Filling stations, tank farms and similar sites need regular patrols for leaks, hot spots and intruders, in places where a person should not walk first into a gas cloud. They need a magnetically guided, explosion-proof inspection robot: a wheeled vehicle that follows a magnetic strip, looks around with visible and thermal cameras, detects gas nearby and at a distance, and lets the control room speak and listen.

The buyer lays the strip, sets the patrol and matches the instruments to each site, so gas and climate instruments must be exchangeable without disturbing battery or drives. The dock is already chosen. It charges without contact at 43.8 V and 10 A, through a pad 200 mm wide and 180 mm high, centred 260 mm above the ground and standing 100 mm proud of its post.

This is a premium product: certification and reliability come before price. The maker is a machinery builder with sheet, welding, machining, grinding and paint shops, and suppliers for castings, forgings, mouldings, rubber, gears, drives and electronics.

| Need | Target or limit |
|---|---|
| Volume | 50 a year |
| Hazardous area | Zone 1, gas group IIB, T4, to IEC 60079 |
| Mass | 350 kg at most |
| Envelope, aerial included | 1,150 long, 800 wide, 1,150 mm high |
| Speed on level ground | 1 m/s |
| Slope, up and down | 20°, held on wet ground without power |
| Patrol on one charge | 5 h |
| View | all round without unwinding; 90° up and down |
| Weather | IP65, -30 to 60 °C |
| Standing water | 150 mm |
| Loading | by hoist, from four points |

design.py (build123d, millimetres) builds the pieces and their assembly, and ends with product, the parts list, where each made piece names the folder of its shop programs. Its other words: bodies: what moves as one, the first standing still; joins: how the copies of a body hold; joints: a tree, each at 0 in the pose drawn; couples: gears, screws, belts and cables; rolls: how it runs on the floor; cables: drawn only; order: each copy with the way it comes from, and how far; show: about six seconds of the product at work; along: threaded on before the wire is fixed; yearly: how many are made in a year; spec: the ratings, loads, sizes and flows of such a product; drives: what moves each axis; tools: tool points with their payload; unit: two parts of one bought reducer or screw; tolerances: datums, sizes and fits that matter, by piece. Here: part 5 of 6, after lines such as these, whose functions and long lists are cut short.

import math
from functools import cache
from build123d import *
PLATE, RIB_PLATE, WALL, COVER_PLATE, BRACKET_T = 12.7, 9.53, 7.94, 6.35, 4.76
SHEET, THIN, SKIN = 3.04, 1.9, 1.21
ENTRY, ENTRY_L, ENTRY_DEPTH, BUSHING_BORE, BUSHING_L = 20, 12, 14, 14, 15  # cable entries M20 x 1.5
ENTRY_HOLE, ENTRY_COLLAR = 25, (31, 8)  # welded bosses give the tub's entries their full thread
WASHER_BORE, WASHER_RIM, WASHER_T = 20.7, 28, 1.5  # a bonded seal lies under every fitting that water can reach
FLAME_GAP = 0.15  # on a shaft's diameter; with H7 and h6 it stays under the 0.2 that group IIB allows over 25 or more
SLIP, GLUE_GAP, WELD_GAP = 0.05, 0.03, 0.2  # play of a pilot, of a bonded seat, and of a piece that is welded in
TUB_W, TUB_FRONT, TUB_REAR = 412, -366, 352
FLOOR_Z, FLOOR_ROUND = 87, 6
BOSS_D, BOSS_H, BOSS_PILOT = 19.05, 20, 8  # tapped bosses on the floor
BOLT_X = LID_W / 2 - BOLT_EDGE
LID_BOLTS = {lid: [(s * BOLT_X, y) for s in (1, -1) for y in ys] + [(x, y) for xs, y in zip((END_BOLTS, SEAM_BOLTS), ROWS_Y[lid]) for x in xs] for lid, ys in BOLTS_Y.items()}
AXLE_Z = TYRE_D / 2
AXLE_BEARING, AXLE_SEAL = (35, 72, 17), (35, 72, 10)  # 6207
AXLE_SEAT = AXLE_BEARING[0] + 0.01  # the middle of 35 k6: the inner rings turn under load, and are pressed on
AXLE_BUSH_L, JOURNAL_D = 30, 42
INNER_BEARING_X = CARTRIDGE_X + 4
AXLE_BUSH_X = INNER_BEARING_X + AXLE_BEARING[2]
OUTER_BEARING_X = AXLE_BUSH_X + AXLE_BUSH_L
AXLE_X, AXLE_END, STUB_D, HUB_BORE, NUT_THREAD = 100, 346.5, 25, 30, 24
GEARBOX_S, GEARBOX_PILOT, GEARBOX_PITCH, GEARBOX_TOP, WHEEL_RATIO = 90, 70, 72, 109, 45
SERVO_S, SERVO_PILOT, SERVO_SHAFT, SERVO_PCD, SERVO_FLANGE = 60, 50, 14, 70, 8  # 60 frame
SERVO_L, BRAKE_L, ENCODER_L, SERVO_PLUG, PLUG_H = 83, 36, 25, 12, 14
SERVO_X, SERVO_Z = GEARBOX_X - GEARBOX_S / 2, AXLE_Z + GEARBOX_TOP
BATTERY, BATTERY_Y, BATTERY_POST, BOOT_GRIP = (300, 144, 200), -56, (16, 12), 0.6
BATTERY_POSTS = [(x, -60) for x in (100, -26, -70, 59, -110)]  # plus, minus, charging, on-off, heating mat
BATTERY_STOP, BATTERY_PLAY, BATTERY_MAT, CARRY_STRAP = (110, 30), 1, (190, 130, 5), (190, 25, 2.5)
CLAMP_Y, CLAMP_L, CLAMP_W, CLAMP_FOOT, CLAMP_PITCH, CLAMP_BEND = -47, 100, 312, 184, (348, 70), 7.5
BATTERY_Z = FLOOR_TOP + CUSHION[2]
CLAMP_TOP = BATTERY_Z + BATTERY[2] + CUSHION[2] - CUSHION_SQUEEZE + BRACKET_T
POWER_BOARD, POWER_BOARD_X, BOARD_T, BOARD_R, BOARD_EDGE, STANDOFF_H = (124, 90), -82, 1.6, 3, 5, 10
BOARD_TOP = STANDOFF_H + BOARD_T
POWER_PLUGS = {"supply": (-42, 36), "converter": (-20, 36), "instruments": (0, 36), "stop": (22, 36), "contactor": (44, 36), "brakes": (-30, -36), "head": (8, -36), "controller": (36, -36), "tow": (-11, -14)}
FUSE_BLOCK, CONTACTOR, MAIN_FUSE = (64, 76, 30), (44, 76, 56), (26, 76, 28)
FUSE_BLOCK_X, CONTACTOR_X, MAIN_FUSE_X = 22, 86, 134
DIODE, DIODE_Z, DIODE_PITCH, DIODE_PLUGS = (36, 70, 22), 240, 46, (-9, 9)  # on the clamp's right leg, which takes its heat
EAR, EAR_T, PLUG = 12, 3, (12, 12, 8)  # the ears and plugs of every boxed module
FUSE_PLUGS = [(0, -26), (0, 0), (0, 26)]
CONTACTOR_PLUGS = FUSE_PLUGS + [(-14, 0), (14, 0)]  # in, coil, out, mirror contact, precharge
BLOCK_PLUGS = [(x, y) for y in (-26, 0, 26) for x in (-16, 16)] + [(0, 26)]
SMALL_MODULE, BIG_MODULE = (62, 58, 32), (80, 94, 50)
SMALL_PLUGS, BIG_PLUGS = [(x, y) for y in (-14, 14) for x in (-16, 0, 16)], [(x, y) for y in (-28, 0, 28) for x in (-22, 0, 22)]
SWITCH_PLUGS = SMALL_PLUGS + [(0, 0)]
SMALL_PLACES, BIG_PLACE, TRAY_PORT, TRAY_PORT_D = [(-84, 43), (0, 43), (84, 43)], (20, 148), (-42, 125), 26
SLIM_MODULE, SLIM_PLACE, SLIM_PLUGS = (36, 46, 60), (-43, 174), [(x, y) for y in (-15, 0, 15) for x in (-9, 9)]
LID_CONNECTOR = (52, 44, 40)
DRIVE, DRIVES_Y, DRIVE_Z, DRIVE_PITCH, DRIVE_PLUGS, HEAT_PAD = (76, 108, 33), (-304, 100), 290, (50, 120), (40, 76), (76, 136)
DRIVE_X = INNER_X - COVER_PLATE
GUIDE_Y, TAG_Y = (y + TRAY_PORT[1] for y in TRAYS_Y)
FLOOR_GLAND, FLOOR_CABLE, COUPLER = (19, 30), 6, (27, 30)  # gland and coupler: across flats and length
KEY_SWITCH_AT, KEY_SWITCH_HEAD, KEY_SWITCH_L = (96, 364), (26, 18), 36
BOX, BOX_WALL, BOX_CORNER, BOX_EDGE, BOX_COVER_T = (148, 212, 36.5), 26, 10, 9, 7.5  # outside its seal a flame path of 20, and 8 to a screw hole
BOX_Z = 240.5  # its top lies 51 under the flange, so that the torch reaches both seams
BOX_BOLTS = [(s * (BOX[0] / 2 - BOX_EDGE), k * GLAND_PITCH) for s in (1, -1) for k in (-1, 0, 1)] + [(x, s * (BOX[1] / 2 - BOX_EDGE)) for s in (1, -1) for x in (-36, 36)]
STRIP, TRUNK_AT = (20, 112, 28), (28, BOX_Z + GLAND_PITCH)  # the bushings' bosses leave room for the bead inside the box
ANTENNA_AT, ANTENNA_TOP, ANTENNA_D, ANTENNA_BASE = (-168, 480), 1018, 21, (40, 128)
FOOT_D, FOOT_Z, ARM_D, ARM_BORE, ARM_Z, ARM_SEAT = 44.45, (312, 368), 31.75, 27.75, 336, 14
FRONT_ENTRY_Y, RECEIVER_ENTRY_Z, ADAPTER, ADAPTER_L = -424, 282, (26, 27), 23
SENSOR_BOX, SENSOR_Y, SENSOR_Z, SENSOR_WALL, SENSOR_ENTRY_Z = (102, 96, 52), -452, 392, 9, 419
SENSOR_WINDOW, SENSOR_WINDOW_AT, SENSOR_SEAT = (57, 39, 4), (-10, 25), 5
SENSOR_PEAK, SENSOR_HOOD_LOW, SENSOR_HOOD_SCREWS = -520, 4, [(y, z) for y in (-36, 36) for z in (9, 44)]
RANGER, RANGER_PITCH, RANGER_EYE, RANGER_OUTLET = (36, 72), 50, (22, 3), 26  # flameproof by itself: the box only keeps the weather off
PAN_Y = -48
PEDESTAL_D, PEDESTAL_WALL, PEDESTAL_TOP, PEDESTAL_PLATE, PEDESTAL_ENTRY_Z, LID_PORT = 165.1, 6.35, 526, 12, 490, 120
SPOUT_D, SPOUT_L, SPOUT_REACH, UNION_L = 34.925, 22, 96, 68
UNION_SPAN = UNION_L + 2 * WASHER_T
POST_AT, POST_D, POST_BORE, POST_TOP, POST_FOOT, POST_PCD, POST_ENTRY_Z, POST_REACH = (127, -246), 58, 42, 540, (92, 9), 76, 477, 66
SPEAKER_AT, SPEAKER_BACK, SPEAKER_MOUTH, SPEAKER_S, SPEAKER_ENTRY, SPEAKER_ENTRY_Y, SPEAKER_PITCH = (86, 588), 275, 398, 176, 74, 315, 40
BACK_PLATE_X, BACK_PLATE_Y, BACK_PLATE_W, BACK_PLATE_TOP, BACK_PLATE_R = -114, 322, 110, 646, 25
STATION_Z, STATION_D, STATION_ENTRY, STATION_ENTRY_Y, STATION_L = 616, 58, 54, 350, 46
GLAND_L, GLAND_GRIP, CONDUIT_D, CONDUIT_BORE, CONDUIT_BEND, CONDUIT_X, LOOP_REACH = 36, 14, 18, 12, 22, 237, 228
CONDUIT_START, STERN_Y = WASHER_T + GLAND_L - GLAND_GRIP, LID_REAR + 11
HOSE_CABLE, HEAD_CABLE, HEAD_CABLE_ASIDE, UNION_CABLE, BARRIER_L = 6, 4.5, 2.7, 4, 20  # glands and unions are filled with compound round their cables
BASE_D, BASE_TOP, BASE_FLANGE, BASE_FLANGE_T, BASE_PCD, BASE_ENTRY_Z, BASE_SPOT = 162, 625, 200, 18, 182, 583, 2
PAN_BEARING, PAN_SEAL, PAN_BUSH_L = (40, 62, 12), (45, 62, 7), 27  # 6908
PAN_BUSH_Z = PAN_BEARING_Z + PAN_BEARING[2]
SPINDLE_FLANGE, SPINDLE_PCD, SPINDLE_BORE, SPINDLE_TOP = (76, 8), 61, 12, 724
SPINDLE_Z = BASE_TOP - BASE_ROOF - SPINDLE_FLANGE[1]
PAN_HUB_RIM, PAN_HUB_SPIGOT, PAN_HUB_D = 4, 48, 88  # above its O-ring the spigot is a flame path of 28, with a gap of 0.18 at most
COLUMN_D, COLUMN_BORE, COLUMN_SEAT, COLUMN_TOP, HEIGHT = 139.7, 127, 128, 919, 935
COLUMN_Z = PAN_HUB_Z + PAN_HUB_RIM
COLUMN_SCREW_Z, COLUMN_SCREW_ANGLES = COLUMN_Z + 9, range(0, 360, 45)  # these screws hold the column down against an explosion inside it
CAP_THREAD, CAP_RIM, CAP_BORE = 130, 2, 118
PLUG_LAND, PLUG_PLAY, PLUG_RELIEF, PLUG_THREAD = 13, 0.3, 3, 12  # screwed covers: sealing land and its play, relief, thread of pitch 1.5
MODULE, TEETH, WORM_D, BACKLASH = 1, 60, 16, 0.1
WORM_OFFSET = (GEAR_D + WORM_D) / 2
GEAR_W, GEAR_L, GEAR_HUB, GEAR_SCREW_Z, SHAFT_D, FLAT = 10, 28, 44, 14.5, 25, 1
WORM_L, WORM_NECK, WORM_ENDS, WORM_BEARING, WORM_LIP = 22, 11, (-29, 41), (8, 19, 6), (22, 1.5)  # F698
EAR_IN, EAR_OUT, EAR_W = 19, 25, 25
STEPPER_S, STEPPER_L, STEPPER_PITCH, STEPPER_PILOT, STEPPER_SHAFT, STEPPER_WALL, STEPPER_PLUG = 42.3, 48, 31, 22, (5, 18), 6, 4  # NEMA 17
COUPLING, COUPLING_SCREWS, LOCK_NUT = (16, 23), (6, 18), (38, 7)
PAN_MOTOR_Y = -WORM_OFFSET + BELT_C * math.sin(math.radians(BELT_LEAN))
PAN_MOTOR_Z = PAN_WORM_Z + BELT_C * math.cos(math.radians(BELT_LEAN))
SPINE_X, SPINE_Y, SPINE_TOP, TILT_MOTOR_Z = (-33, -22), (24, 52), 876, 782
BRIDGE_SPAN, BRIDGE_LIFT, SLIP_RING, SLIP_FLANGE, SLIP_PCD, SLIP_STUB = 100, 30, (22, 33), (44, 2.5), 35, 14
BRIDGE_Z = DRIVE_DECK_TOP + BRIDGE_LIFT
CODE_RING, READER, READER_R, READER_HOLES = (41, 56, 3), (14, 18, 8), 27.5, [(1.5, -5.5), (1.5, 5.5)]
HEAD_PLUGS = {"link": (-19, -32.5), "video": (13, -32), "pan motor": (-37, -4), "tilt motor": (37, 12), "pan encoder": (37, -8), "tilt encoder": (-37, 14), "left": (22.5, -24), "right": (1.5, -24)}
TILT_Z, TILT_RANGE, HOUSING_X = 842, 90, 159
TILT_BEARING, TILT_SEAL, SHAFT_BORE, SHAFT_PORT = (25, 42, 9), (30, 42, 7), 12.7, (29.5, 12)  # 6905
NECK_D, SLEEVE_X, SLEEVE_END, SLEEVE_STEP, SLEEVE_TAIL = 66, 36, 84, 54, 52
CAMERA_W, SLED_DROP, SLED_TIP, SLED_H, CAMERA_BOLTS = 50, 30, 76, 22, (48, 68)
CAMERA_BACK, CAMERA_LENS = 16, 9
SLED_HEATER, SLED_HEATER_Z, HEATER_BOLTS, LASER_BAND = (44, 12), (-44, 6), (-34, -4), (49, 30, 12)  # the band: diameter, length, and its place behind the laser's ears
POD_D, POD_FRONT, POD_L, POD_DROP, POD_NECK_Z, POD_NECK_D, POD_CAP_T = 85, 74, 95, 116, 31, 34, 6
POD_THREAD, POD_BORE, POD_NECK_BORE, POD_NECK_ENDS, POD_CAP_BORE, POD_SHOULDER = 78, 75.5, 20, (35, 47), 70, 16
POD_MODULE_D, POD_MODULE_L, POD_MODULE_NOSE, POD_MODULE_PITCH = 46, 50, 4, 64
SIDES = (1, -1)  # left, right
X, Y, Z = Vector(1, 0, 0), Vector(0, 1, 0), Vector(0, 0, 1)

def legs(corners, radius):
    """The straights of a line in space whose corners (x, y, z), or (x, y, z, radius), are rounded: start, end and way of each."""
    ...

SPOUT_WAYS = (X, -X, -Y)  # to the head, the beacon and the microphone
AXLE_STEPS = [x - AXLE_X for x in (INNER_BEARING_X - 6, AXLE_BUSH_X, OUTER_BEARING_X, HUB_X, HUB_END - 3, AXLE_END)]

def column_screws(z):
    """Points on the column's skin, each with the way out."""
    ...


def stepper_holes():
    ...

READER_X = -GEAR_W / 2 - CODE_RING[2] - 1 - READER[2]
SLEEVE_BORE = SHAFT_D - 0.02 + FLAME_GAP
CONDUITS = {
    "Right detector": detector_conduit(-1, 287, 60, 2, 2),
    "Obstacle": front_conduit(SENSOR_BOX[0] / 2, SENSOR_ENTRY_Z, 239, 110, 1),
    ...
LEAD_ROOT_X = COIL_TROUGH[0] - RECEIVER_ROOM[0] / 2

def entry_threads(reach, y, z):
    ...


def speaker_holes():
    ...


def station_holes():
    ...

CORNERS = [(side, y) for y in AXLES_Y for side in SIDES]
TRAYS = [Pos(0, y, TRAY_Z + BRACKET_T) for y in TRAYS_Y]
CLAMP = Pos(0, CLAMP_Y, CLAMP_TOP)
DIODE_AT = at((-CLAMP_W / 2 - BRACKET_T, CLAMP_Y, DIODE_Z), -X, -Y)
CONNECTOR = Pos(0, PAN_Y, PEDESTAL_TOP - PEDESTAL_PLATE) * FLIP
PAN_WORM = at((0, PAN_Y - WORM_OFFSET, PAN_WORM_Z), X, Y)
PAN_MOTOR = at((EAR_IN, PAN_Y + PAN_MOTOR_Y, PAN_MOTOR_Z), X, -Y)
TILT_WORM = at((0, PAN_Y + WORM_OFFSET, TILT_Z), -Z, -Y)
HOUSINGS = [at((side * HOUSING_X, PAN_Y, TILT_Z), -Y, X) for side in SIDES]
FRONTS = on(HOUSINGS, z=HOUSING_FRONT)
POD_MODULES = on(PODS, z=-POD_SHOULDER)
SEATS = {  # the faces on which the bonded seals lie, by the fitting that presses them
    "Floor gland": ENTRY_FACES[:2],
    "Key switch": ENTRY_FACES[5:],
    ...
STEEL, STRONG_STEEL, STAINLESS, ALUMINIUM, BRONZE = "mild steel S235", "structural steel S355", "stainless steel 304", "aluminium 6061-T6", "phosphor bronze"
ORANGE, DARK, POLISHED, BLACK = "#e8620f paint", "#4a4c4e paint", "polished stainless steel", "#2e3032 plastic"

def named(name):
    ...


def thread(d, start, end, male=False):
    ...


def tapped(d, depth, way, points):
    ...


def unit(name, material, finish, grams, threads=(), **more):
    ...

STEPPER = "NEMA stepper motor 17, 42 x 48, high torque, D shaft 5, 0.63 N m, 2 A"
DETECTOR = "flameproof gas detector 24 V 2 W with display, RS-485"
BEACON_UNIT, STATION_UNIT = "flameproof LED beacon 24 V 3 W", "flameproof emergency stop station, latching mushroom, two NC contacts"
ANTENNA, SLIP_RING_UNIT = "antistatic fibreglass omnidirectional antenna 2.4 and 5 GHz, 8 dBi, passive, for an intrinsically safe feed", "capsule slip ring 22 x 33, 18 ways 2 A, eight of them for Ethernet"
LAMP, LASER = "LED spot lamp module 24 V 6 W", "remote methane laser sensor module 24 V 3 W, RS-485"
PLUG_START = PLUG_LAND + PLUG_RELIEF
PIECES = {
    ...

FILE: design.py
    "Grey dial": unit(DETECTOR, "plastic", "#85878a plastic", 8),
    "Detector display": unit(DETECTOR, "plastic", BLACK, 5),
    "Detector glass": unit(DETECTOR, "glass", "clear", 27),
    "Detector cell": unit(DETECTOR, "stainless steel 316", "nickel", 250),
    "Detector cell guard": unit(DETECTOR, "plastic", BLACK, 20),
    "Speaker": unit("flameproof horn loudspeaker 8 ohm 15 W", "aluminium", DARK, 1900, tapped(6, 11, Y, speaker_holes()) + entry_threads(SPEAKER_ENTRY, 0, SPEAKER_ENTRY_Y - SPEAKER_BACK)),
    "Stop station": unit(STATION_UNIT, "aluminium", "#d8301e paint", 480, tapped(5, 7, Z, station_holes()) + entry_threads(STATION_ENTRY, 0, STATION_ENTRY_Y - BACK_PLATE_Y - BRACKET_T)),
    "Emergency stop button": unit(STATION_UNIT, "plastic", "#d0141e plastic", 25),

    "Head motor": unit(STEPPER, "steel", "black paint", 310, tapped(3, 4.5, -Z, stepper_holes())),
    "Head motor rotor": unit(STEPPER, "steel", "steel", 80),
    "Worm wheel": unit("throated worm wheel, module 1, 60 teeth, right hand, for a worm of 16, with finished bore 25 and set screw hole", BRONZE, "bronze", 390,
                       tapped(6, (GEAR_HUB - SHAFT_D) / 2, -X, [(GEAR_HUB / 2, 0, GEAR_SCREW_Z)])),
    "Worm pulley": unit("timing pulley GT2, 20 teeth, 10 mm belt, D bore 8", "aluminium", "aluminium", 3),
    "Motor pulley": unit("timing pulley GT2, 20 teeth, 10 mm belt, D bore 5", "aluminium", "aluminium", 4),
    "Pan belt": unit("timing belt GT2, 10 wide, endless, 140 long, 70 teeth", "rubber", "black rubber", 2, flexible=True),
    "Tilt coupling": unit("shaft coupling 16 x 23, bores 5 and 8", "aluminium", "aluminium", 10, [thread(3, (COUPLING[0] / 2, 0, z), (d / 2, 0, z)) for d, z in zip((WORM_BEARING[0], STEPPER_SHAFT[0]), COUPLING_SCREWS)]),
    "Slip ring": unit(SLIP_RING_UNIT, "plastic", BLACK, 22),
    "Slip ring stub": unit(SLIP_RING_UNIT, "plastic", BLACK, 8),
    "Encoder ring": unit("magnetic code ring of an absolute encoder, 41 x 56 x 3", "steel", "blackened steel", 22),
    "Encoder reader": unit("absolute encoder read head, 17 bit, 5 V, SSI, for a gap of 1 mm", "plastic", BLACK, 5, tapped(3, 6, Z, READER_HOLES)),
    "Zoom window": unit("toughened glass window 80 x 8, anti-glare", "glass", "#26282a plastic", 100),
    "Thermal window": unit("coated germanium window 62 x 5", "glass", "#55575a plastic", 80),
    "Pod window": unit("toughened glass window 52 x 6", "glass", "clear", 31),
    "Zoom camera": unit("network zoom camera block, 30 x, 24 V 5 W", "aluminium", "black paint", 300, tapped(4, 6, Y, [(0, -SLED_DROP, z) for z in CAMERA_BOLTS])),
    "Thermal camera": unit("network thermal camera 640 x 512, 24 V 4 W", "aluminium", "black paint", 260, tapped(4, 6, Y, [(0, -SLED_DROP, z) for z in CAMERA_BOLTS])),
    "Camera heater": unit("PTC heater 24 V 15 W with thermostat and thermal fuse", "aluminium", "aluminium", 60, tapped(4, 6, Y, [(0, -SLED_DROP, z) for z in HEATER_BOLTS])),
    "Laser heater": unit("self-adhesive silicone band heater 24 V 5 W with thermostat and thermal fuse", "silicone", "orange plastic", 9),
    "Lamp": unit(LAMP, "aluminium", "#3a3c3e paint", 150),
    "Methane laser": unit(LASER, "aluminium", "#3a3c3e paint", 170),
    "Lamp lens": unit(LAMP, "glass", "#c8cacc plastic", 0.5),
    "Laser lens": unit(LASER, "glass", "#c8cacc plastic", 0.5),
}
for name, planned in {
    "Axle": thread(NUT_THREAD, (0, 0, AXLE_STEPS[4] + 3), (0, 0, AXLE_STEPS[5]), True),
    "Pan spindle": thread(SHAFT_D, (0, 0, SPINDLE_TOP - SPINDLE_Z - 10), (0, 0, SPINDLE_TOP - SPINDLE_Z), True),
    "Column": thread(CAP_THREAD, (0, 0, COLUMN_TOP - COLUMN_Z - PLUG_START + 1), (0, 0, COLUMN_TOP - COLUMN_Z - PLUG_START - PLUG_THREAD - 1)),
    "Column cap": thread(CAP_THREAD, (0, 0, PLUG_START), (0, 0, PLUG_START + PLUG_THREAD), True),
    "Pod": thread(POD_THREAD, (0, 0, PLUG_START - POD_L - 1), (0, 0, PLUG_START + PLUG_THREAD - POD_L + 1)),
    "Pod cap": thread(POD_THREAD, (0, 0, PLUG_START), (0, 0, PLUG_START + PLUG_THREAD), True),
}.items():
    PIECES[name]["threads"] = [planned]


def one(name, k=0):
    """The name of a copy; k counts from 0."""
    return f"{named(name)}-{k + 1}"


def lot(name, count, k=0, skip=0):
    """The k-th lot of so many copies."""
    return [one(name, skip + k * count + n) for n in range(count)]


def each(k, *names):
    return [one(name, k) for name in names]


def pair(name, k):
    return each(k, f"{name} bearing inner ring", f"{name} bearing outer ring")


WHEELS = ["front left", "front right", "rear left", "rear right"]
HANDS = ["Left", "Right"]

BODIES = {
    "frame": [],
    **{f"{name} wheel": [*each(k, "Axle", "Axle circlip", "Wheel hub", "Hub washer", "Cap nut", "Rim", "Wheel disc", "Tyre", "Gearbox output"), *lot("Wheel screw", 6, k),
                         *[copy for n in (k, k + 4) for copy in each(n, "Axle key", "Axle bearing inner ring")]] for k, name in enumerate(WHEELS)},
    **{f"{name} rotor": each(k, "Wheel motor rotor", "Gearbox input", "Clamping screw") for k, name in enumerate(WHEELS)},
    "column": [*each(0, "Pan hub", "Pan seal", "Pan flame bush", "Hub O-ring", "Drive deck", "Pan block", "Pan belt", "Bridge", "Slip ring", "Tilt frame", "Board shelf", "Head board", "Column", "Column cap", "Cap O-ring", "Cap set screw"),
               *[copy for name in ("Pan bearing outer ring", "Pan block screw", "Head motor", "Bridge standoff", "Encoder reader", "Reader screw", "Shelf screw", "Tilt sleeve",
                                   "Tilt bearing outer ring", "Tilt seal") for copy in lot(name, 2)],
               *lot("Deck screw", 4), *lot("Deck dowel", 4), *lot("Column screw", len(COLUMN_SCREW_ANGLES)), *lot("Worm bearing outer ring", 4), *lot("Head motor screw", 8), *lot("Bridge screw", 4), *lot("Slip ring screw", 3),
               *lot("Tilt frame screw", 3), *lot("Board standoff", 4, 1), *lot("Board screw", 4, 1)],
    "pan worm": [*each(0, "Worm", "Worm pulley"), *lot("Worm bearing inner ring", 2), *lot("Worm circlip", 2)],
    "pan rotor": each(0, "Head motor rotor", "Motor pulley"),
    "tilt worm": [*each(1, "Worm", "Head motor rotor"), "Tilt coupling-1", *lot("Coupling set screw", 2), *lot("Worm bearing inner ring", 2, 1), *lot("Worm circlip", 2, 1)],
    "cameras": [*each(1, "Worm wheel", "Wheel set screw", "Encoder ring"),
                *each(0, "Tilt shaft", "Shaft bush", "Tilt stop screw", "Left housing", "Right housing", "Left shield", "Right shield", "Window grid", "Lamp", "Methane laser", "Lamp lens", "Laser lens", "Laser heater"),
                *[one(f"{kind} {part}") for kind in ("Zoom", "Thermal") for part in ("front", "window", "circlip", "camera")],
                *[copy for name in ("Tilt bearing inner ring", "Neck", "Neck set screw", "Housing collar", "Housing cover", "Cover O-ring", "Camera sled", "Sled foot", "Pod neck", "Pod", "Pod window", "Pod circlip", "Pod cap",
                                    "Pod O-ring", "Camera heater") for copy in lot(name, 2)],
                *lot("Cap set screw", 2, skip=1), *lot("Heater screw", 4), *lot("Cover screw", 12), *lot("Sled screw", 8), *lot("Camera screw", 4), *lot("Pod screw", 4), *lot("Shield post", 4), *lot("Shield screw", 4)],
}


def joined(how, base, *copies):
    return [[copy, base, how] for copy in copies]


WALLS = [one(f"{hand} wall") for hand in HANDS]
GLANDS = [*[lot("Gland", 2, k) for k in range(len(CONDUITS) - 1)], lot("Head gland", 2)]
JOINS = [
    *joined("weld", "Floor-1", *WALLS, "Front panel-1", "Rear panel-1", "Bulkhead-1", *lot("Axle pad", 4), *lot("Floor boss", 17), *lot("Wall rib", 9), *lot("Floor rib", 3), *lot("Entry boss", 2), *lot("Battery stop", 2)),
    *joined("weld", "Tub flange-1", *WALLS, "Front panel-1", "Rear panel-1", "Bulkhead-1", *lot("Gusset", 2), *lot("Wall rib", 9)),
    *[join for k, wall in enumerate(WALLS) for join in joined("weld", wall, "Front panel-1", "Rear panel-1", "Bulkhead-1", *each(k, "Front rib", "Gusset"), *lot("Wall rib", 3, k),
                                                              *[copy for n in (k, k + 2) for copy in each(n, "Axle pad", "Handle", "Fender rail", "Conduit comb", "Heat pad")])],
    *joined("weld", "Front panel-1", *lot("Front rib", 2), *lot("Wall rib", 2, 3)),
    *joined("weld", "Rear panel-1", "Terminal box-1", "Strip rail-1", "Wall rib-9", *lot("Entry boss", 2, 1), "Entry boss-6"),
    ["Entry boss-5", WALLS[1], "weld"],
    *joined("weld", "Antenna arm-1", WALLS[1], "Antenna foot-1"),
    *joined("weld", "Front lid-1", "Lid rib-1", *lot("Lid loop", 2), "Bracket bar-1", "Pedestal-1"),
    *joined("weld", "Rear lid-1", "Lid rib-2", *lot("Lid loop", 2, 1)),
    *joined("weld", "Pedestal-1", "Pedestal plate-1", *lot("Pedestal spout", 3)),
    *joined("weld", "Probe post-1", "Post spout-1"),
    *joined("weld", "Receiver hood-1", "Front plate-1", *lot("Sensor stud", 4)),
    *joined("weld", "Column-1", *lot("Tilt sleeve", 2)),
    *[join for k, (hand, kind) in enumerate(zip(HANDS, ("Zoom", "Thermal"))) for join in (
        *joined("weld", one(f"{hand} housing"), one(f"{kind} front"), *each(k, "Neck", "Housing collar", "Pod neck"), *lot("Shield post", 2, k)),
        [*each(k, "Pod neck", "Pod"), "weld"], [*each(k, "Pod window", "Pod"), "glue"], [*each(0, f"{kind} window", f"{kind} front"), "glue"],
        [*each(k, "Camera sled", "Sled foot"), "weld"], [*each(k, "Tilt seal", "Tilt sleeve"), "press"], [*each(k, "Encoder ring", "Worm wheel"), "glue"])],
    *[join for k in range(4) for join in (
        [*each(k, "Wheel disc", "Rim"), "weld"], [*each(k, "Tyre", "Rim"), "press"], [*each(k, "Tyre", "Rim"), "glue"], [*each(k, "Gearbox input", "Wheel motor rotor"), "clamp"],
        [one("Worm bearing outer ring", k), ("Pan block-1", "Tilt frame-1")[k // 2], "glue"], [*each(k, "Axle seal", "Axle cartridge"), "press"])],
    ["Window grid-1", "Thermal front-1", "weld"],
    ["Pan seal-1", "Pan hub-1", "press"],
    *joined("press", "Drive deck-1", *lot("Deck dowel", 4)),
    ["Worm pulley-1", "Worm-1", "glue"], ["Motor pulley-1", "Head motor rotor-1", "glue"], ["Lamp lens-1", "Lamp-1", "glue"], ["Laser lens-1", "Methane laser-1", "glue"],
    ["Slip ring stub-1", "Pan spindle-1", "glue"],  # a soft silicone potting, which can be pulled out
    ["Shaft bush-1", "Tilt shaft-1", "glue"], *[[*each(k, "Spout bush", "Pedestal spout"), "glue"] for k in range(3)],
    *joined("glue", "Floor-1", *lot("Battery cushion", 2)),
    *joined("glue", "Battery clamp-1", *lot("Battery cushion", 2, 1)),
    ["Heating mat-1", "Battery-1", "glue"], ["Laser heater-1", "Methane laser-1", "glue"],
    *joined("press", "Battery-1", *lot("Post boot", len(BATTERY_POSTS))),
    ["Sensor window-1", "Sensor box-1", "glue"],
    *[join for k, name in enumerate(CONDUITS) for join in joined("crimp", one(f"{name} conduit"), *GLANDS[k])],
]


def put(copies, *moves, **more):
    """A step; moves lead from the place outward."""
    step = {"put": [copies] if isinstance(copies, str) else copies, **more}
    if len(moves) == 1:
        return {**step, "from": list(moves[0].normalized()), "travel": round(moves[0].length)}
    return {**step, "path": [list(move) for move in moves]} if moves else step


def group(name, steps, *moves):
    """Built aside, then put in."""
    return [{"group": name, "steps": steps}, put(f"@{name}", *moves)]


def seal_of(name, k=0):
    """The bonded seal under a fitting."""
    return one("Entry washer", [(kind, n) for kind, seats in SEATS.items() for n in range(len(seats))].index((name, k)))


def sealed(name, k, *moves, parts=()):
    """A fitting gets its seal on its thread, and is screwed in."""
    way = Plane(SEATS[name][k]).z_dir
    return group(f"{name.lower()} {k + 1}", [put([one(name, k), *parts]), put(seal_of(name, k), way * -20)], *moves)


LIFT = Z * 400  # out through a hatch


def tub_steps():
    """The terminal box is welded all round to the loose rear panel, and faced and tapped there. The finished tub is stress-relieved before its flange is faced."""
    rear = [put("Rear panel-1"), put(lot("Entry boss", 2, 1), Y * -20), put(["Strip rail-1", "Entry boss-6"], Y * 60), put("Terminal box-1", Y * 60), put("Wall rib-9", Y * -60)]
    steps = [put("Floor-1"), put([*lot("Floor boss", 12), *lot("Entry boss", 2)], Z * 30), put(lot("Floor boss", 5, skip=12), Z * -30), put("Front panel-1", LIFT), *group("rear panel", rear, LIFT), put("Bulkhead-1", LIFT)]
    for k, side in enumerate(SIDES):
        steps += [put(WALLS[k], X * side * 120), put([one("Heat pad", n) for n in (k, k + 2)], LIFT)]
        steps += [put([one(name, n) for name in ("Axle pad", "Fender rail", "Conduit comb", "Handle") for n in (k, k + 2)] + [one("Gusset", k)], X * side * 60)]
    steps += [put(lot("Floor rib", 3), Z * -40), put("Entry boss-5", Y * -20, LIFT), put([*lot("Wall rib", 8), *lot("Battery stop", 2)], LIFT)]
    return steps + [put(lot("Front rib", 2), Y * -40), put("Tub flange-1", Z * 60), put("Antenna arm-1", Y * 60), put("Antenna foot-1", Y * 60)]


def corner_steps(k):
    out = X * CORNERS[k][0]
    cartridge = [put(one("Axle cartridge", k)), put(one("Cartridge O-ring", k), out * -70), put(pair("Axle", k), out * 100), put(one("Axle flame bush", k), out * 100), put(one("Axle", k), out * 200), put(pair("Axle", k + 4), out * 150),
                 put(one("Cartridge circlip", k), out * 150), put(one("Axle seal", k), out * 150), put(one("Axle circlip", k), out * -100), put([one("Axle key", n) for n in (k, k + 4)], Z * 80)]
    gearmotor = [put(each(k, "Gearbox", "Gearbox output", "Gearbox input")), put(one("Gearbox mount", k), out * 30), put(lot("Gearbox screw", 4, k), out * 60),
                 put(each(k, *[f"Wheel motor {part}" for part in ("stator", "rotor", "brake", "encoder")]), Z * 60), put(lot("Motor screw", 4, k), Z * 180), put(one("Clamping screw", k), X * -100)]
    return [*group(f"{WHEELS[k]} cartridge", cartridge, out * 200), put(lot("Cartridge screw", 6, k), out * 150),
            *group(f"{WHEELS[k]} gearmotor", gearmotor, out * -95, LIFT), put(lot("Mount screw", 4, k), out * -50, LIFT)]


def wheel_steps(k):
    out = X * CORNERS[k][0]
    wheel = [put(one("Rim", k)), put(one("Wheel disc", k), out * 60), put(one("Tyre", k), out * 100)]
    return [put(one("Fender", k), out * 150), put(lot("Fender screw", 2, k), out * 160), put(one("Wheel hub", k), out * 130),
            *group(f"{WHEELS[k]} wheel", wheel, out * 120), put(lot("Wheel screw", 6, k), out * 70), put(one("Hub washer", k), out * 70), put(one("Cap nut", k), out * 70)]


def electrics_steps():
    """The floor sensors come before the trays: their leads are passed up through the glands, which are filled from above."""
    steps = [*sealed("Floor gland", 0, LIFT), *sealed("Floor gland", 1, LIFT), put([*lot("Line bushing", 2), "Antenna coupler-1"], Y * -30, LIFT),
             put(["Magnetic guide sensor-1", "Tag reader-1", "Earthing strap-1"], Z * -40), put([*lot("Floor sensor screw", 4), one("Strap screw")], Z * -70)]
    for k, modules in enumerate((("Heater", "Ethernet switch", "Audio amplifier", "Motion controller", "Precharge unit"), ("Converter 24 V", "Radio", "Converter 12 V", "Computer", "Safety relay"))):
        steps += [*group(f"tray {k + 1}", [put(one("Tray", k)), put(each(0, *modules), Z * 60), put(lot("Module screw", 10, k), Z * 80)], LIFT), put(lot("Chassis screw", 4, k + 1), LIFT)]
    for k, (side, _) in enumerate(CORNERS):
        aside = [Y * 30] * (k > 1)  # the rear ones stand partly under the flange
        steps += [put(one("Motor controller", k), X * side * -50, *aside, LIFT), put(lot("Drive screw", 4, k), X * side * -60, *aside, LIFT)]
    clamp = [put("Battery clamp-1"), put(lot("Battery cushion", 2, 1), Z * -220), put([*each(0, "Main fuse", "Contactor", "Fuse block"), *lot("Board standoff", 4)], Z * 60), put(lot("Module screw", 6, skip=20), Z * 80),
             put("Charge diode-1", X * -40), put(lot("Module screw", 2, skip=32), X * -60), put("Stop and distribution board-1", Z * 80), put(lot("Board screw", 4), Z * 80)]
    battery = [put("Battery-1"), put("Heating mat-1", Z * -20), put(lot("Post boot", len(BATTERY_POSTS)), Z * 20)]
    return steps + [put(lot("Battery cushion", 2), LIFT), *group("battery", battery, LIFT), *group("power", clamp, LIFT), put(lot("Chassis screw", 4), LIFT),
                    put("Terminal strip-1", Y * 60), put(lot("Module screw", 2, skip=28), Y * 60), *sealed("Key switch", 0, Y * 60)]


def front_steps():
    receiver = [put("Receiver housing-1"), put("Charging receiver-1", Y * 80), put("Receiver seal-1", Y * 20)]
    sensor = [put("Sensor base-1"), put(["Obstacle ranger-1", "Ranger window-1"], Z * 50), put(lot("Module screw", 2, skip=26), Z * 60), put("Sensor seal-1", Z * 60), put("Sensor box-1", Z * 60), put(lot("Sensor box screw", 4), Z * -30),
              put("Sensor window-1", Y * -20), put("Sensor hood-1", Z * 70), *[put(lot("Sensor hood screw", 2 * len(SENSOR_HOOD_SCREWS))[k::2], X * side * 30) for k, side in enumerate(SIDES)]]
    front = [put("Front plate-1"), put("Receiver hood-1", Y * -40), put(lot("Sensor stud", 4), Z * 40), *group("receiver", receiver, Y * -120), put(lot("Receiver screw", 4), Y * 60),
             put(lot("Receiver foot screw", 4), Y * -120), put(seal_of("Entry adapter"), Y * -80), put("Entry adapter-1", X * -50),
             *group("obstacle sensor", sensor, Z * 40), put(lot("Sensor base screw", 4), Z * 80)]
    steps = group("front", front, Y * -80)
    for k, side in enumerate(SIDES):
        steps += [put([one("Guard", k), one("Front plate screw", k)], X * side * 130), put([one("Guard screw", n) for n in (k, k + 2)], X * side * 130)]
    return steps


def lid_steps():
    """Head, microphone and unions are fitted and wired to the lid's connector on the bench. The lid then hangs from its two loops and a sling round the column, while the tub's leads are plugged in."""
    pedestal = [put("Pedestal-1"), *[put(one("Pedestal spout", k), way * 40) for k, way in enumerate(SPOUT_WAYS)], put("Pedestal plate-1", Z * 40)]  # its plate's joint face is turned before it goes on the lid
    front = [put("Front lid-1"), *group("pedestal", pedestal, Z * 60), put(["Lid rib-1", *lot("Lid loop", 2), "Bracket bar-1"], Z * 60), *[put(one("Spout bush", k), way * -60, Z * -100) for k, way in enumerate(SPOUT_WAYS)],
             put("Lid connector-1", Z * -120), put(lot("Module screw", 2, skip=30), Z * -120), *sealed("Union", 0, X * -160), *sealed("Union", 1, Y * -20, Z * 100), put(seal_of("Microphone"), Y * -20, Z * 100), put("Microphone-1", Y * -20, Z * 100),
             put("Base O-ring-1", Z * 40), *group("head", head_steps(), Z * 200), put(lot("Head screw", 4), Z * 420), *sealed("Head gland", 0, X * 300), *sealed("Head gland", 1, X * 300), put("Head conduit-1", in_place="threaded")]
    ways = [X * math.copysign(1, x) if abs(x) == BOLT_X else Y * math.copysign(1, y) for bolts in LID_BOLTS.values() for x, y in bolts]
    screws = [put([one("Lid screw", k) for k, out in enumerate(ways) if out == way], Z * lift, way * 400) for way, lift in ((X, 32), (-X, 32), (Y, 100), (-Y, 100))]
    rear = [put("Rear lid-1"), put(["Lid rib-2", *lot("Lid loop", 2, 1)], Z * 60)]
    post = [put("Probe post-1"), put("Post spout-1", X * 50), put("Post O-ring-1", Z * -20), *sealed("Climate probe", 0, Z * 30)]
    detectors = [put("Detector bracket-1")]
    for k, (side, dial) in enumerate(zip(SIDES, ("Yellow dial-1", "Grey dial-1"))):
        detectors += [put([*each(k, "Gas detector", "Detector display", "Detector glass", "Detector cell", "Detector cell guard"), dial], Y * -40), put(lot("Instrument screw", 2, k), Y * 60), *sealed("Stopping plug", k, X * side * -20, Z * 60)]
    speaker = [put("Speaker stand-1"), put("Speaker-1", Z * 40), put(lot("Instrument screw", 2, 2), Z * -100), *sealed("Stopping plug", 2, X * -90)]
    station = [put("Back plate-1"), put(["Stop station-1", "Emergency stop button-1"], Y * 40), put(lot("Station screw", 4), Y * -60), *sealed("Stopping plug", 3, X * 40)]
    return [put(["Front lid seal-1", "Rear lid seal-1"], Z * 60), *group("front lid", front, Z * 60), *group("rear lid", rear, Z * 60), *screws,
            put(seal_of("Beacon"), X * -100), put(["Beacon-1", "Beacon dome-1"], X * -100),
            *group("probe", post, Z * 130), put(lot("Post screw", 4), Z * 130), *group("detectors", detectors, Z * 130), put(lot("Bracket screw", 4), Z * 260),
            *group("speaker", speaker, Z * 260), *group("stop station", station, Z * 260), put([*lot("Stand screw", 2), *lot("Bracket screw", 2, 2)], Z * 260)]


def worm_steps(k, nose):
    return [put(one("Worm", k), nose * -90), put(pair("Worm", 2 * k), nose * 90), put(pair("Worm", 2 * k + 1), nose * -90), put(one("Worm circlip", 2 * k), nose * 90), put(one("Worm circlip", 2 * k + 1), nose * -90)]


def housing_steps(k):
    side, hand, kind, module = SIDES[k], HANDS[k], ("Zoom", "Thermal")[k], each(0, *(("Lamp", "Lamp lens"), ("Methane laser", "Laser lens"))[k])
    sled = [put(one("Sled foot", k)), put(one("Camera sled", k), Y * -20)]
    cover = [put(one("Housing cover", k)), put(one("Cover O-ring", k), Y * -60), *group(f"{hand} sled", sled, Y * -60), put(lot("Sled screw", 4, k), Y * -220),
             put([one(f"{kind} camera"), one("Camera heater", k)], Z * 60), put([*lot("Camera screw", 2, k), *lot("Heater screw", 2, k)], Z * -60)]
    cap = [put(one("Pod cap", k)), put(one("Pod O-ring", k), Y * -40)]
    pod = [put(one("Pod", k)), put(one("Pod neck", k), Z * 40)]  # its thread is cut before it goes on the housing
    inset = group("laser", [put(module), put("Laser heater-1", Y * 60)], Y * 240) if k else [put(module, Y * 240)]
    steps = [put(one(f"{hand} housing")), put(one(f"{kind} front"), Y * -40), put(one("Housing collar", k), Y * 40), put(one("Neck", k), X * side * -40), *group(f"{hand} pod", pod, Z * -40),
             put(lot("Shield post", 2, k), Z * 40), *[put("Window grid-1", Y * -20)] * k, put(one(f"{kind} window"), Y * 240), put(one(f"{kind} circlip"), Y * 240), put(one("Pod window", k), Y * 240), put(one("Pod circlip", k), Y * 240),
             *inset, put(lot("Pod screw", 2, k), Y * 240), *group(f"{hand} pod cap", cap, Y * 220), put(one("Cap set screw", k + 1), Z * -30), *group(f"{hand} camera", cover, Y * 240), put(lot("Cover screw", 6, k), Y * 40)]
    return [put(pair("Tilt", k), X * side * 80), put(one("Tilt seal", k), X * side * 80), *group(f"{hand} housing", steps, X * side * 80), put(one("Neck set screw", k), Z * 120),
            put(one(f"{hand} shield"), Z * 100), put(lot("Shield screw", 2, k), Z * 30)]


def head_steps():
    hub = [put("Pan hub-1"), put("Pan seal-1", Z * -30), put(pair("Pan", 0), Z * 80), put("Pan flame bush-1", Z * 80), put(pair("Pan", 1), Z * 80), put("Hub O-ring-1", Z * 80), put("Drive deck-1", Z * 30), put(lot("Deck screw", 4), Z * 30),
           put(lot("Deck dowel", 2, 1), Z * 30)]
    wheels = [[put(one("Worm wheel", k)), put(one("Encoder ring", k), way * 20)] for k, way in enumerate((Z, -X))]
    block = [put("Pan block-1"), *worm_steps(0, X), put("Worm pulley-1", X * 30)]
    bridge = [put("Bridge-1"), put("Encoder reader-1", Z * -20), put(lot("Bridge screw", 2, 1), Z * 20), put(["Slip ring-1", "Slip ring stub-1"], Z * 30), put(lot("Slip ring screw", 3), Z * 40)]
    frame = [put("Tilt frame-1"), *worm_steps(1, -Z), put("Tilt coupling-1", Z * -16, X * 60), put(each(1, "Head motor", "Head motor rotor"), Z * -14, X * 80), put(lot("Head motor screw", 4, 1), Z * 12, X * 60),
             put(lot("Coupling set screw", 2), Y * -80), put("Encoder reader-2", X * 60), put(lot("Reader screw", 2), X * -40)]
    column = [put("Column-1"), *[put(one("Tilt sleeve", k), X * side * 60) for k, side in enumerate(SIDES)]]
    shelf = [put("Board shelf-1"), put(lot("Board standoff", 4, 1), Z * 20)]
    return [put("Head base-1"), *group("spindle", [put("Pan spindle-1"), put("Spindle O-ring-1", Z * 120)], Z * -220), put(lot("Spindle screw", 4), Z * -120), *group("pan hub", hub, Z * 120),
            *group("pan wheel", wheels[0], Z * 60), put("Spindle lock nut-1", Z * 30), put(one("Wheel set screw"), X * 100),
            put(lot("Bridge standoff", 2), Z * 80), *group("bridge", bridge, Z * 100), put(lot("Bridge screw", 2), Z * 80), *group("pan worm", block, Y * -100), put(lot("Pan block screw", 2), Z * 120), put(lot("Deck dowel", 2), Z * 120),
            put(each(0, "Head motor", "Head motor rotor"), X * -120), put(lot("Head motor screw", 4), X * 80), put("Motor pulley-1", X * 80), put("Pan belt-1", in_place="wound"),  # slipped over the pulleys
            *group("tilt drive", frame, Z * 120), *group("column", column, Z * 270),
            *[put(one("Column screw", k), way * 60) for k, (_, way) in enumerate(column_screws(0))],
            *group("tilt wheel", wheels[1], Y * -7, Z * 140), put("Tilt shaft-1", X * 240), put("Shaft bush-1", Y * -20, Z * 120), put([one("Wheel set screw", 1), one("Tilt stop screw")], Z * 120),
            *housing_steps(0), *housing_steps(1), put(lot("Tilt frame screw", 3), Z * 240),  # the mesh is set once the tilt shaft runs in both its bearings
            *group("shelf", shelf, Z * 80), put(lot("Shelf screw", 2), Z * 80), put("Head board-1", Z * 80), put(lot("Board screw", 4, 1), Z * 80),
            *group("column cap", [put("Column cap-1"), put("Cap O-ring-1", Z * -40)], Z * 60), put(one("Cap set screw"), Y * 30)]

def conduit_steps():
    steps = []
    for k, (name, corners) in enumerate(list(CONDUITS.items())[:-1]):
        out = X * math.copysign(1, corners[1][0] - corners[0][0])
        steps += [*sealed("Gland", 2 * k, out * 300), *sealed("Gland", 2 * k + 1, out * 12, Y * 160), put(one(f"{name} conduit"), in_place="threaded")]  # laid by hand, and snapped into the combs
    return steps


ORDER = [*tub_steps(), *[step for k in range(4) for step in corner_steps(k)], *electrics_steps(), *front_steps(), *lid_steps(),
         *conduit_steps(), put("Terminal seal-1", Y * 120), put("Terminal cover-1", Y * 120), put(lot("Terminal screw", len(BOX_BOLTS)), Y * 130), *sealed("Antenna base", 0, Z * 60, parts=["Antenna-1"]), *[step for k in range(4) for step in wheel_steps(k)]]


# ---- Cables

RED, BLACK_CORE, GREY, ORANGE_CORE, GREEN_CORE, YELLOW_CORE = "red plastic", "black rubber", "grey plastic", "orange plastic", "green plastic", "yellow plastic"


def run(d, corners, body="frame"):
    """The points of a cable along corners, with bends of 3.3 diameters."""
    through = []
    for start, end, way in legs([tuple(corner) for corner in corners], 3.3 * d):
        through += [[body, [round(v, 2) for v in point], [round(v, 3) for v in way]] for point in ((start, end) if (end - start).dot(way) > 3 else (end,))]
    return through


def cable(d, finish, *corners, body="frame"):
    return {"d": d, "finish": finish, "through": run(d, corners, body)}


def hop(a, z, *via):
    """Up from a, at the height z over the points via, and down to the last of them."""
    a, *via, b = [tuple(point) for point in (a, *via)]
    return [a, *[(point[0], point[1], z) for point in (a, *via, b)], b]


def plugs(place, size, points):
    return [(place * Pos(*point, size[2] + PLUG[2])).position for point in points]


FUSE, SWITCHED, BRANCH = (plugs(CLAMP * Pos(x, 0), size, points) for x, size, points in ((MAIN_FUSE_X, MAIN_FUSE, FUSE_PLUGS), (CONTACTOR_X, CONTACTOR, CONTACTOR_PLUGS), (FUSE_BLOCK_X, FUSE_BLOCK, BLOCK_PLUGS)))
HEATER, SWITCH, AMPLIFIER, CONVERTER_24, RADIO, CONVERTER_12 = (plugs(tray * Pos(*place), SMALL_MODULE, SWITCH_PLUGS) for tray in TRAYS for place in SMALL_PLACES)
PRECHARGE, RELAY = (plugs(tray * Pos(*SLIM_PLACE), SLIM_MODULE, SLIM_PLUGS) for tray in TRAYS)
LID_PLUGS = plugs(CONNECTOR, LID_CONNECTOR, SMALL_PLUGS)
CONTROLLER, COMPUTER = (plugs(tray * Pos(*BIG_PLACE), BIG_MODULE, BIG_PLUGS) for tray in TRAYS)
PLUS, MINUS, CHARGE, ON_OFF, WARMING = ((x, BATTERY_Y + y, BATTERY_Z + BATTERY[2] + BATTERY_POST[1]) for x, y in BATTERY_POSTS)
DIODE_OUT, DIODE_IN = ((DIODE_AT * Pos(x, DIODE[1] / 2 + PLUG[2], DIODE[2] / 2)).position for x in DIODE_PLUGS[::-1])
BOARD = {name: Vector(POWER_BOARD_X + x, CLAMP_Y + y, CLAMP_TOP + BOARD_TOP) for name, (x, y) in POWER_PLUGS.items()}


def drive_cables(k):
    """Supply, bus, safe torque off, motor, encoder and brake of one wheel."""
    (side, axle), front, x = CORNERS[k], k < 2, CORNERS[k][0] * (DRIVE_X - DRIVE[2] - PLUG[2])
    (far, near), (low, high) = ([mid - pitch / 2, mid + pitch / 2] for mid, pitch in zip((DRIVES_Y[k // 2], DRIVE_Z), DRIVE_PLUGS))
    motor, socket, lane = side * SERVO_X, axle - SERVO_S / 2 - PLUG_H, 16 + side * 34
    brake, encoder = (SERVO_Z + SERVO_L + BRAKE_L + extra - SERVO_PLUG for extra in (0, ENCODER_L))
    fuse, port, outlet = BRANCH[(3, 2, 5, 4)[k]], CONTROLLER[(2, 0, 8, 6)[k]], BOARD["brakes"] + X * (11.4 - 7.6 * k)
    over = [(side * 90, far, low), (port.X, port.Y, low)] if front else [(lane - 8, far, low), (lane - 8, far, 352), (port.X, port.Y, 352)]
    middle, relay = (x, DRIVES_Y[k // 2], DRIVE_Z), RELAY[1 - k % 2] + X * (2.5 if front else -2.5)
    safe = [(side * 62, *middle[1:]), (side * 62, middle[1], 378), (side * 42, -110, 382), (side * 42, 0, 366), (relay.X, relay.Y, 366)] if front else [(relay.X, *middle[1:]), (relay.X, relay.Y, DRIVE_Z)]
    return [cable(7, ORANGE_CORE, (x, near, low), (lane, near, low), (lane, near, 372), (fuse.X, fuse.Y, 372), fuse),
            cable(4, GREEN_CORE, (x, far, low), *over, port),
            cable(4, YELLOW_CORE, middle, *safe, relay),
            cable(7, ORANGE_CORE, (x, near, high), (motor, near, high), (motor, socket, high)),
            cable(5, GREEN_CORE, (x, far, high), (motor, far, high), (motor, far, encoder), (motor, socket, encoder)),
            cable(4, BLACK_CORE, *hop(outlet, brake, *([(side * 58, -135), (side * 58, socket - 36)] if front else []), (motor, socket - 36), (motor, socket))[:-1])]


def trunk(d, finish, start, side, offset, end, *via):
    """From a plug over the battery, and down through a bushing in the rear wall to the terminal strip; end is how far it ends behind the wall and above the strip's middle."""
    x, z, y, level = side * TRUNK_AT[0] + offset[0], TRUNK_AT[1] + offset[1], TUB_REAR + end[0], BOX_Z + end[1]
    return cable(d, finish, *hop(start, 352 + offset[1], *via, (x, 220), (x, 240))[:-1], (x, 305, z), (x, y, z), (x, y, level), (side * STRIP[0] / 2, y, level))


def piped(name, *inside):
    """From an instrument through its conduit to the terminal strip."""
    *corners, (x, y, z) = CONDUITS[name]
    side, reach = math.copysign(1, x), STRIP[1] / 2 - 4
    corners, level = [(*corner, CONDUIT_BEND)[:4] for corner in corners[1:]], min(max(z, BOX_Z - reach), BOX_Z + reach)
    turn = [(side * (BOX[0] / 2 - BOX_WALL - 6), y, z)] * (level != z)
    return cable(HOSE_CABLE, BLACK_CORE, *inside, *corners, *turn, (side * STRIP[0] / 2, y, level))


def in_entry(name):
    """The bottom of the tapped entry that a conduit's first gland stands in."""
    start, following = (Vector(*corner[:3]) for corner in CONDUITS[name][:2])
    return start - (following - start).normalized() * (CONDUIT_START + ENTRY_DEPTH)


def to_lid(d, finish, start, z, lane, k):
    """To the k-th plug under the lid, by a hanging loop that lets the lid rise 300."""
    plug, (near, far) = LID_PLUGS[k], (-155, -195)
    first, second = (far, near) if start.Y < far else (near, far)
    return cable(d, finish, *hop(start, z, (lane, first, z))[:-1], (lane, first, 225), (lane, second, 225), (lane, second, z + 6), (plug.X, plug.Y, z + 6), plug)


def to_head(side):
    """From the lid's connector round the hose and up the spindle to the slip ring."""
    y, (_, upper, lower, _) = PAN_Y + side * HEAD_CABLE_ASIDE, CONDUITS["Head"]
    return [(LID_CONNECTOR[0] / 2, y, PEDESTAL_ENTRY_Z), *[(x, y, *rest) for x, _, *rest in (lower, upper)], (0, y, BASE_ENTRY_Z), (0, y, BRIDGE_Z + SHEET - SLIP_STUB)]


def in_head(*corners):
    return [(x, PAN_Y + y, z) for x, y, z in corners]


def from_head_board(name, z, riser):
    """From a socket of the head board over its edge."""
    x, y = HEAD_PLUGS[name]
    return [(x, y, SPINE_TOP + SHEET + BOARD_TOP), (x, y, z), (*riser, z)]


def camera_cables(k):
    """To a camera by a hanging loop and the tilt shaft; at its plug, cores branch off to the heater and the pod. The loops behind the camera let its sled come out."""
    side, port, d, low = SIDES[k], SHAFT_PORT[0] + SIDES[k] * 2.1, 4, 30 - POD_DROP
    still = run(d, in_head(*from_head_board(HANDS[k].lower(), 908, (port - 6, -49)), (port, -50, TILT_Z - 32), (port, -23.5, TILT_Z - 32), (port, -23.5, TILT_Z - 13.2)), "column")
    inner, outer = (side * (HOUSING_X + x) for x in (-20, 8))
    turning = run(d, in_head((port, -10.3, TILT_Z), (port, 3, TILT_Z), (inner, 3, TILT_Z), (inner, 62, TILT_Z), (outer, 62, TILT_Z), (outer, -CAMERA_BACK, TILT_Z)), "cameras")
    down = [(14, -4, CAMERA_BACK), (14, -4, -70), (36, -4, -70), *[(x, y, POD_NECK_Z) for x, y in ((36, -22), (26, -38.5), (0, -38.5), (0, low))],
            (0, low, -8), (0, -POD_DROP, -8), (0, -POD_DROP, POD_FRONT - POD_SHOULDER - POD_MODULE_L)]
    warm = [(-13, -4, CAMERA_BACK), (-13, -4, -56), (-13, 3 - SLED_DROP, -56), (-13, 3 - SLED_DROP, SLED_HEATER_Z[0])]
    branches = [cable(size, finish, *[(HOUSINGS[k] * Pos(side * x, y, z)).position for x, y, z in corners], body="cameras") for size, finish, corners in ((3, GREY, down), (2.5, RED, warm))]
    return [{"d": d, "finish": GREY, "through": still + turning}, *branches]


SENSOR_TOP, UNION_END = FLOOR_Z - BOSS_H, SPOUT_REACH + UNION_SPAN + ENTRY_DEPTH
KEY_BACK, MAT_Z = TUB_REAR + ENTRY_COLLAR[1] + WASHER_T - KEY_SWITCH_L, BATTERY_Z - BATTERY_MAT[2] / 2
COUPLER_Y, BAND_Y = TUB_REAR - WALL - ENTRY_COLLAR[1], 0.7 - LASER_BAND[0] / 2
CABLES = [
    cable(8, RED, *hop(PLUS, 385, FUSE[0])),
    cable(8, RED, *hop(FUSE[2], 404, SWITCHED[0])),
    cable(8, RED, *hop(SWITCHED[2], 404, BRANCH[1])),
    cable(8, BLACK_CORE, *hop(MINUS, 385, BRANCH[0])),
    *[line for k in range(4) for line in drive_cables(k)],
    cable(5, RED, *hop(FUSE[1], 368, (MAIN_FUSE_X, 24), CONVERTER_24[3])),
    cable(5, BLACK_CORE, *hop(BRANCH[6], 370, CONVERTER_24[5])),
    cable(4, RED, *hop(ON_OFF, KEY_SWITCH_AT[1], (ON_OFF[0], 270), (KEY_SWITCH_AT[0] + 2.5, 296), (KEY_SWITCH_AT[0] + 2.5, KEY_BACK))[:-1]),
    cable(3, RED, *hop(WARMING, 336, (-90, 28, MAT_Z)), (-90, BATTERY_Y + BATTERY_MAT[1] / 2, MAT_Z)),
    cable(6, ORANGE_CORE, *hop(DIODE_OUT, 350, (-150, -102), CHARGE)),
    cable(5, YELLOW_CORE, *hop(BOARD["stop"], 344, RELAY[2])),
    cable(3, YELLOW_CORE, *hop(BOARD["tow"], KEY_SWITCH_AT[1] - 4, (30, 200), (KEY_SWITCH_AT[0], 308), (KEY_SWITCH_AT[0], KEY_BACK))[:-1]),
    cable(4, YELLOW_CORE, *hop(RELAY[5], KEY_SWITCH_AT[1], (50, 302), (KEY_SWITCH_AT[0] - 2.5, 302), (KEY_SWITCH_AT[0] - 2.5, KEY_BACK))[:-1]),
    cable(4, YELLOW_CORE, *hop(SWITCHED[3], 390, (SWITCHED[3].X, -10))[:-1], (54, 30, 356), (RELAY[3].X, RELAY[3].Y, 356), RELAY[3]),
    cable(6, BLACK_CORE, *hop(CONVERTER_24[0], 346, BOARD["supply"])),
    cable(5, BLACK_CORE, *hop(CONVERTER_24[4], 368, (-66, -130), (-66, -250), HEATER[5])),
    cable(5, BLACK_CORE, *hop(BOARD["converter"], 342, CONVERTER_12[0])),
    cable(5, BLACK_CORE, *hop(BOARD["controller"], 346, CONTROLLER[7])),
    cable(4, BLACK_CORE, *hop(BOARD["contactor"], 340, (-44, -130), PRECHARGE[0])),
    cable(4, BLACK_CORE, *hop(PRECHARGE[1], 392, SWITCHED[1])),
    cable(4, RED, *hop(PRECHARGE[2], 414, SWITCHED[4])),
    cable(4, BLACK_CORE, *hop(CONVERTER_12[3], 200, COMPUTER[2])),
    cable(4, BLACK_CORE, *hop(CONVERTER_12[2], 180, RADIO[2])),
    cable(4, BLACK_CORE, *hop(CONVERTER_12[1], 364, (-14, 10), SWITCH[3])),
    cable(4, BLACK_CORE, *hop(SWITCH[4], 192, AMPLIFIER[4])),
    cable(5, GREY, *hop(SWITCH[5], 180, AMPLIFIER[3])),
    cable(5, GREY, *hop(SWITCH[2], 205, CONTROLLER[1])),
    cable(5, GREY, *hop(SWITCH[0], 356, (-24, -100), COMPUTER[0])),
    cable(5, GREY, *hop(COMPUTER[1], 205, RADIO[4])),
    cable(4, BLACK_CORE, *hop(RADIO[3], ARM_Z, (-60, 175), (-60, 286), (ANTENNA_AT[0], 286), (ANTENNA_AT[0], COUPLER_Y - COUPLER[1]))[:-1]),
    cable(4, BLACK_CORE, (ANTENNA_AT[0], COUPLER_Y + BUSHING_L, ARM_Z), (*ANTENNA_AT, ARM_Z), (*ANTENNA_AT, FOOT_Z[1] + WASHER_T - ENTRY_L)),
    cable(FLOOR_CABLE, GREY, *hop(CONTROLLER[3] + X * 3, 200, (TRAY_PORT[0], GUIDE_Y, SENSOR_TOP))),
    cable(FLOOR_CABLE, GREY, *hop(CONTROLLER[3] + X * -3, 348, (-52, -120), (TRAY_PORT[0], TAG_Y, SENSOR_TOP))),
    to_lid(4.5, BLACK_CORE, BOARD["head"], 384, -24, 0),
    to_lid(4, GREY, CONTROLLER[4], 396, 56, 2),
    to_lid(4, GREY, AMPLIFIER[0], 402, 32, 5),
    to_lid(4.5, GREY, SWITCH[1], 408, 8, 4),
    to_lid(4.5, GREY, SWITCH[6], 402, -12, 3),
    cable(UNION_CABLE, GREY, *[(-x, PAN_Y, PEDESTAL_ENTRY_Z) for x in (LID_CONNECTOR[0] / 2, UNION_END)]),
    cable(UNION_CABLE, GREY, *[(0, PAN_Y - y, PEDESTAL_ENTRY_Z) for y in (LID_CONNECTOR[1] / 2, UNION_END)]),
    trunk(4, YELLOW_CORE, RELAY[4], -1, (3, 3), (29, 10)),
    trunk(4, BLACK_CORE, BOARD["instruments"], -1, (3, -3), (14, 0)),
    trunk(6, ORANGE_CORE, DIODE_IN, -1, (-3.5, 0), (28, -38), (-120, 20), (-40, 70)),
    trunk(4, GREY, CONTROLLER[5], 1, (-3, 0), (14, 0)),
    trunk(4, BLACK_CORE, AMPLIFIER[1], 1, (3, 0), (29, 10), (56, -250)),
    *[piped(name, in_entry(name)) for name in ("Right detector", "Left detector", "Stop", "Speaker")],
    piped("Obstacle", (SENSOR_WINDOW_AT[0] - RANGER_OUTLET, FRONT_ENTRY_Y, SENSOR_ENTRY_Z)),
    piped("Receiver", (LEAD_ROOT_X, FRONT_ENTRY_Y, RECEIVER_ENTRY_Z)),
    piped("Probe", (*POST_AT, POST_TOP + WASHER_T - ENTRY_L), (*POST_AT, POST_ENTRY_Z)),
    cable(HEAD_CABLE, BLACK_CORE, *to_head(1)),
    cable(HEAD_CABLE, GREY, *to_head(-1)),
    *[cable(4.5, finish, *in_head(*from_head_board(name, z, (x, -53)), (x, -53, 795), (end, 0, 795), (end, 0, BRIDGE_Z + SHEET + SLIP_RING[1])), body="column")
      for name, finish, z, x, end in (("link", BLACK_CORE, 913, 12, 3), ("video", GREY, 907, -9, -3))],
    cable(4, BLACK_CORE, *in_head(*from_head_board("pan motor", 910, (-28, -46)), (-28, -46, 850), (EAR_IN - STEPPER_L + 4.5, PAN_MOTOR_Y, 802), (EAR_IN - STEPPER_L + 4.5, PAN_MOTOR_Y, PAN_MOTOR_Z + STEPPER_S / 2 + STEPPER_PLUG)), body="column"),
    cable(4, BLACK_CORE, *in_head(*from_head_board("tilt motor", 910, (35, 43)), (35, 43, 850), (40, WORM_OFFSET, 790), (40, WORM_OFFSET, TILT_MOTOR_Z - STEPPER_L + 4.5),
                                  (STEPPER_S / 2 + STEPPER_PLUG, WORM_OFFSET, TILT_MOTOR_Z - STEPPER_L + 4.5)), body="column"),
    cable(3, GREEN_CORE, *in_head(*from_head_board("pan encoder", 904, (46, 31)), (46, 31, BRIDGE_Z - 4), (READER_R, 20, BRIDGE_Z - 4), (READER_R, READER[1] / 2, BRIDGE_Z - 4)), body="column"),
    cable(3, GREEN_CORE, *in_head(*from_head_board("tilt encoder", 904, (READER_X + 4, -46)), (READER_X + 4, -46, TILT_Z - READER_R), (READER_X + 4, -READER[1] / 2, TILT_Z - READER_R)), body="column"),
    *camera_cables(0), *camera_cables(1),
    cable(1.2, RED, *[(POD_MODULES[1] * Pos(0, y, -z)).position for y, z in ((BAND_Y, sum(LASER_BAND[1:])), (BAND_Y, POD_MODULE_L + 10), (-8, POD_MODULE_L + 10), (-8, POD_MODULE_L))], body="cameras"),
]


def fits(*features):
    """Round faces on a piece's axis: diameter, z and band."""
    return {"features": [{"at": [0, -d / 2, z], "size": band} for d, z, band in features]}


TOLERANCES = {  # the axle's bearing seats are 35 k6, stated about their middle; all other faces are flame paths
    "Axle": fits(*[(AXLE_SEAT, x + AXLE_BEARING[2] / 2 - AXLE_X, "js6") for x in (INNER_BEARING_X, OUTER_BEARING_X)], (JOURNAL_D, AXLE_BUSH_X + AXLE_BUSH_L / 2 - AXLE_X, "h6")),
    "Axle flame bush": fits((JOURNAL_D + FLAME_GAP, AXLE_BUSH_L / 2, "H7")),
    "Pan spindle": fits((PAN_BEARING[0], PAN_BUSH_Z + PAN_BUSH_L / 2 - SPINDLE_Z, "h6")),
    "Pan flame bush": fits((PAN_BEARING[0] + FLAME_GAP, PAN_BUSH_L / 2, "H7")),
    "Tilt shaft": fits((SHAFT_D - 0.02, SLEEVE_STEP, "h6")),
    "Tilt sleeve": fits((SLEEVE_BORE, SLEEVE_STEP - SLEEVE_X, "H7")),
    "Pan hub": fits((COLUMN_SEAT - SLIP, PAN_HUB_SPIGOT - 10, "h8")),
    "Column": fits((COLUMN_SEAT, PAN_HUB_SPIGOT - 10, "H8")),
}
for feature in TOLERANCES["Axle"]["features"]:
    feature["ra"] = 0.4

product = {
    "name": "Magnetically guided explosion-proof inspection robot",
    "yearly": 50,
    "pieces": PIECES,
    "bodies": BODIES,
    "joins": JOINS,
    "joints": [
        *[{"name": f"{name} wheel", "type": "hinge", "on": "frame", "moves": f"{name} wheel", "at": [side * AXLE_BUSH_X, y, AXLE_Z], "axis": [1, 0, 0]} for name, (side, y) in zip(WHEELS, CORNERS)],
        *[{"name": f"{name} rotor", "type": "hinge", "on": "frame", "moves": f"{name} rotor", "at": [side * SERVO_X, y, SERVO_Z], "axis": [0, 0, 1]} for name, (side, y) in zip(WHEELS, CORNERS)],
        {"name": "pan", "type": "hinge", "on": "frame", "moves": "column", "at": [0, PAN_Y, PAN_BUSH_Z], "axis": [0, 0, 1]},
        {"name": "tilt", "type": "hinge", "on": "column", "moves": "cameras", "at": [0, PAN_Y, TILT_Z], "axis": [-1, 0, 0], "range": [-TILT_RANGE, TILT_RANGE]},
        {"name": "pan worm", "type": "hinge", "on": "column", "moves": "pan worm", "at": list(PAN_WORM.position), "axis": [1, 0, 0]},
        {"name": "pan rotor", "type": "hinge", "on": "column", "moves": "pan rotor", "at": list(PAN_MOTOR.position), "axis": [1, 0, 0]},
        {"name": "tilt worm", "type": "hinge", "on": "column", "moves": "tilt worm", "at": list(TILT_WORM.position), "axis": [0, 0, 1]},
    ],
    "couples": [
        *[{"follows": f"{name} rotor", "drive": f"{name} wheel", "ratio": CORNERS[k][0] * WHEEL_RATIO, "between": each(k, "Gearbox input", "Gearbox output"), "unit": True} for k, name in enumerate(WHEELS)],
        {"follows": "pan worm", "drive": "pan", "ratio": TEETH, "between": ["Worm-1", "Worm wheel-1"]},
        {"follows": "pan rotor", "drive": "pan worm", "between": ["Motor pulley-1", "Worm pulley-1"], "belt": "Pan belt-1"},
        {"follows": "tilt worm", "drive": "tilt", "ratio": TEETH, "between": ["Worm-2", "Worm wheel-2"]},
    ],
    "rolls": {"along": [0, -1, 0], "wheels": [[f"{name} wheel", one("Tyre", k)] for k, name in enumerate(WHEELS)]},
    "drives": [  # a wheel's peak is its gearbox's limit, and ramps are driven at 0.5 m/s, where the front wheels brake with 90 at most; both worms lock themselves, and pass a third of their motors' power
        *[{"joint": f"{name} wheel", "by": each(k, "Wheel motor stator", "Wheel motor rotor"), "rated": 51, "peak": 110, "speed": 400, "brake": True} for k, name in enumerate(WHEELS)],
        {"joint": "pan", "by": each(0, "Head motor", "Head motor rotor"), "rated": 6, "peak": 11, "speed": 40},
        {"joint": "tilt", "by": each(1, "Head motor", "Head motor rotor"), "rated": 6, "peak": 11, "speed": 40},
    ],
    "tools": [{"on": "Zoom front-1", "at": list(FRONTS[0].position), "payload_kg": 0}],  # it carries only its own instruments
    "tolerances": TOLERANCES,
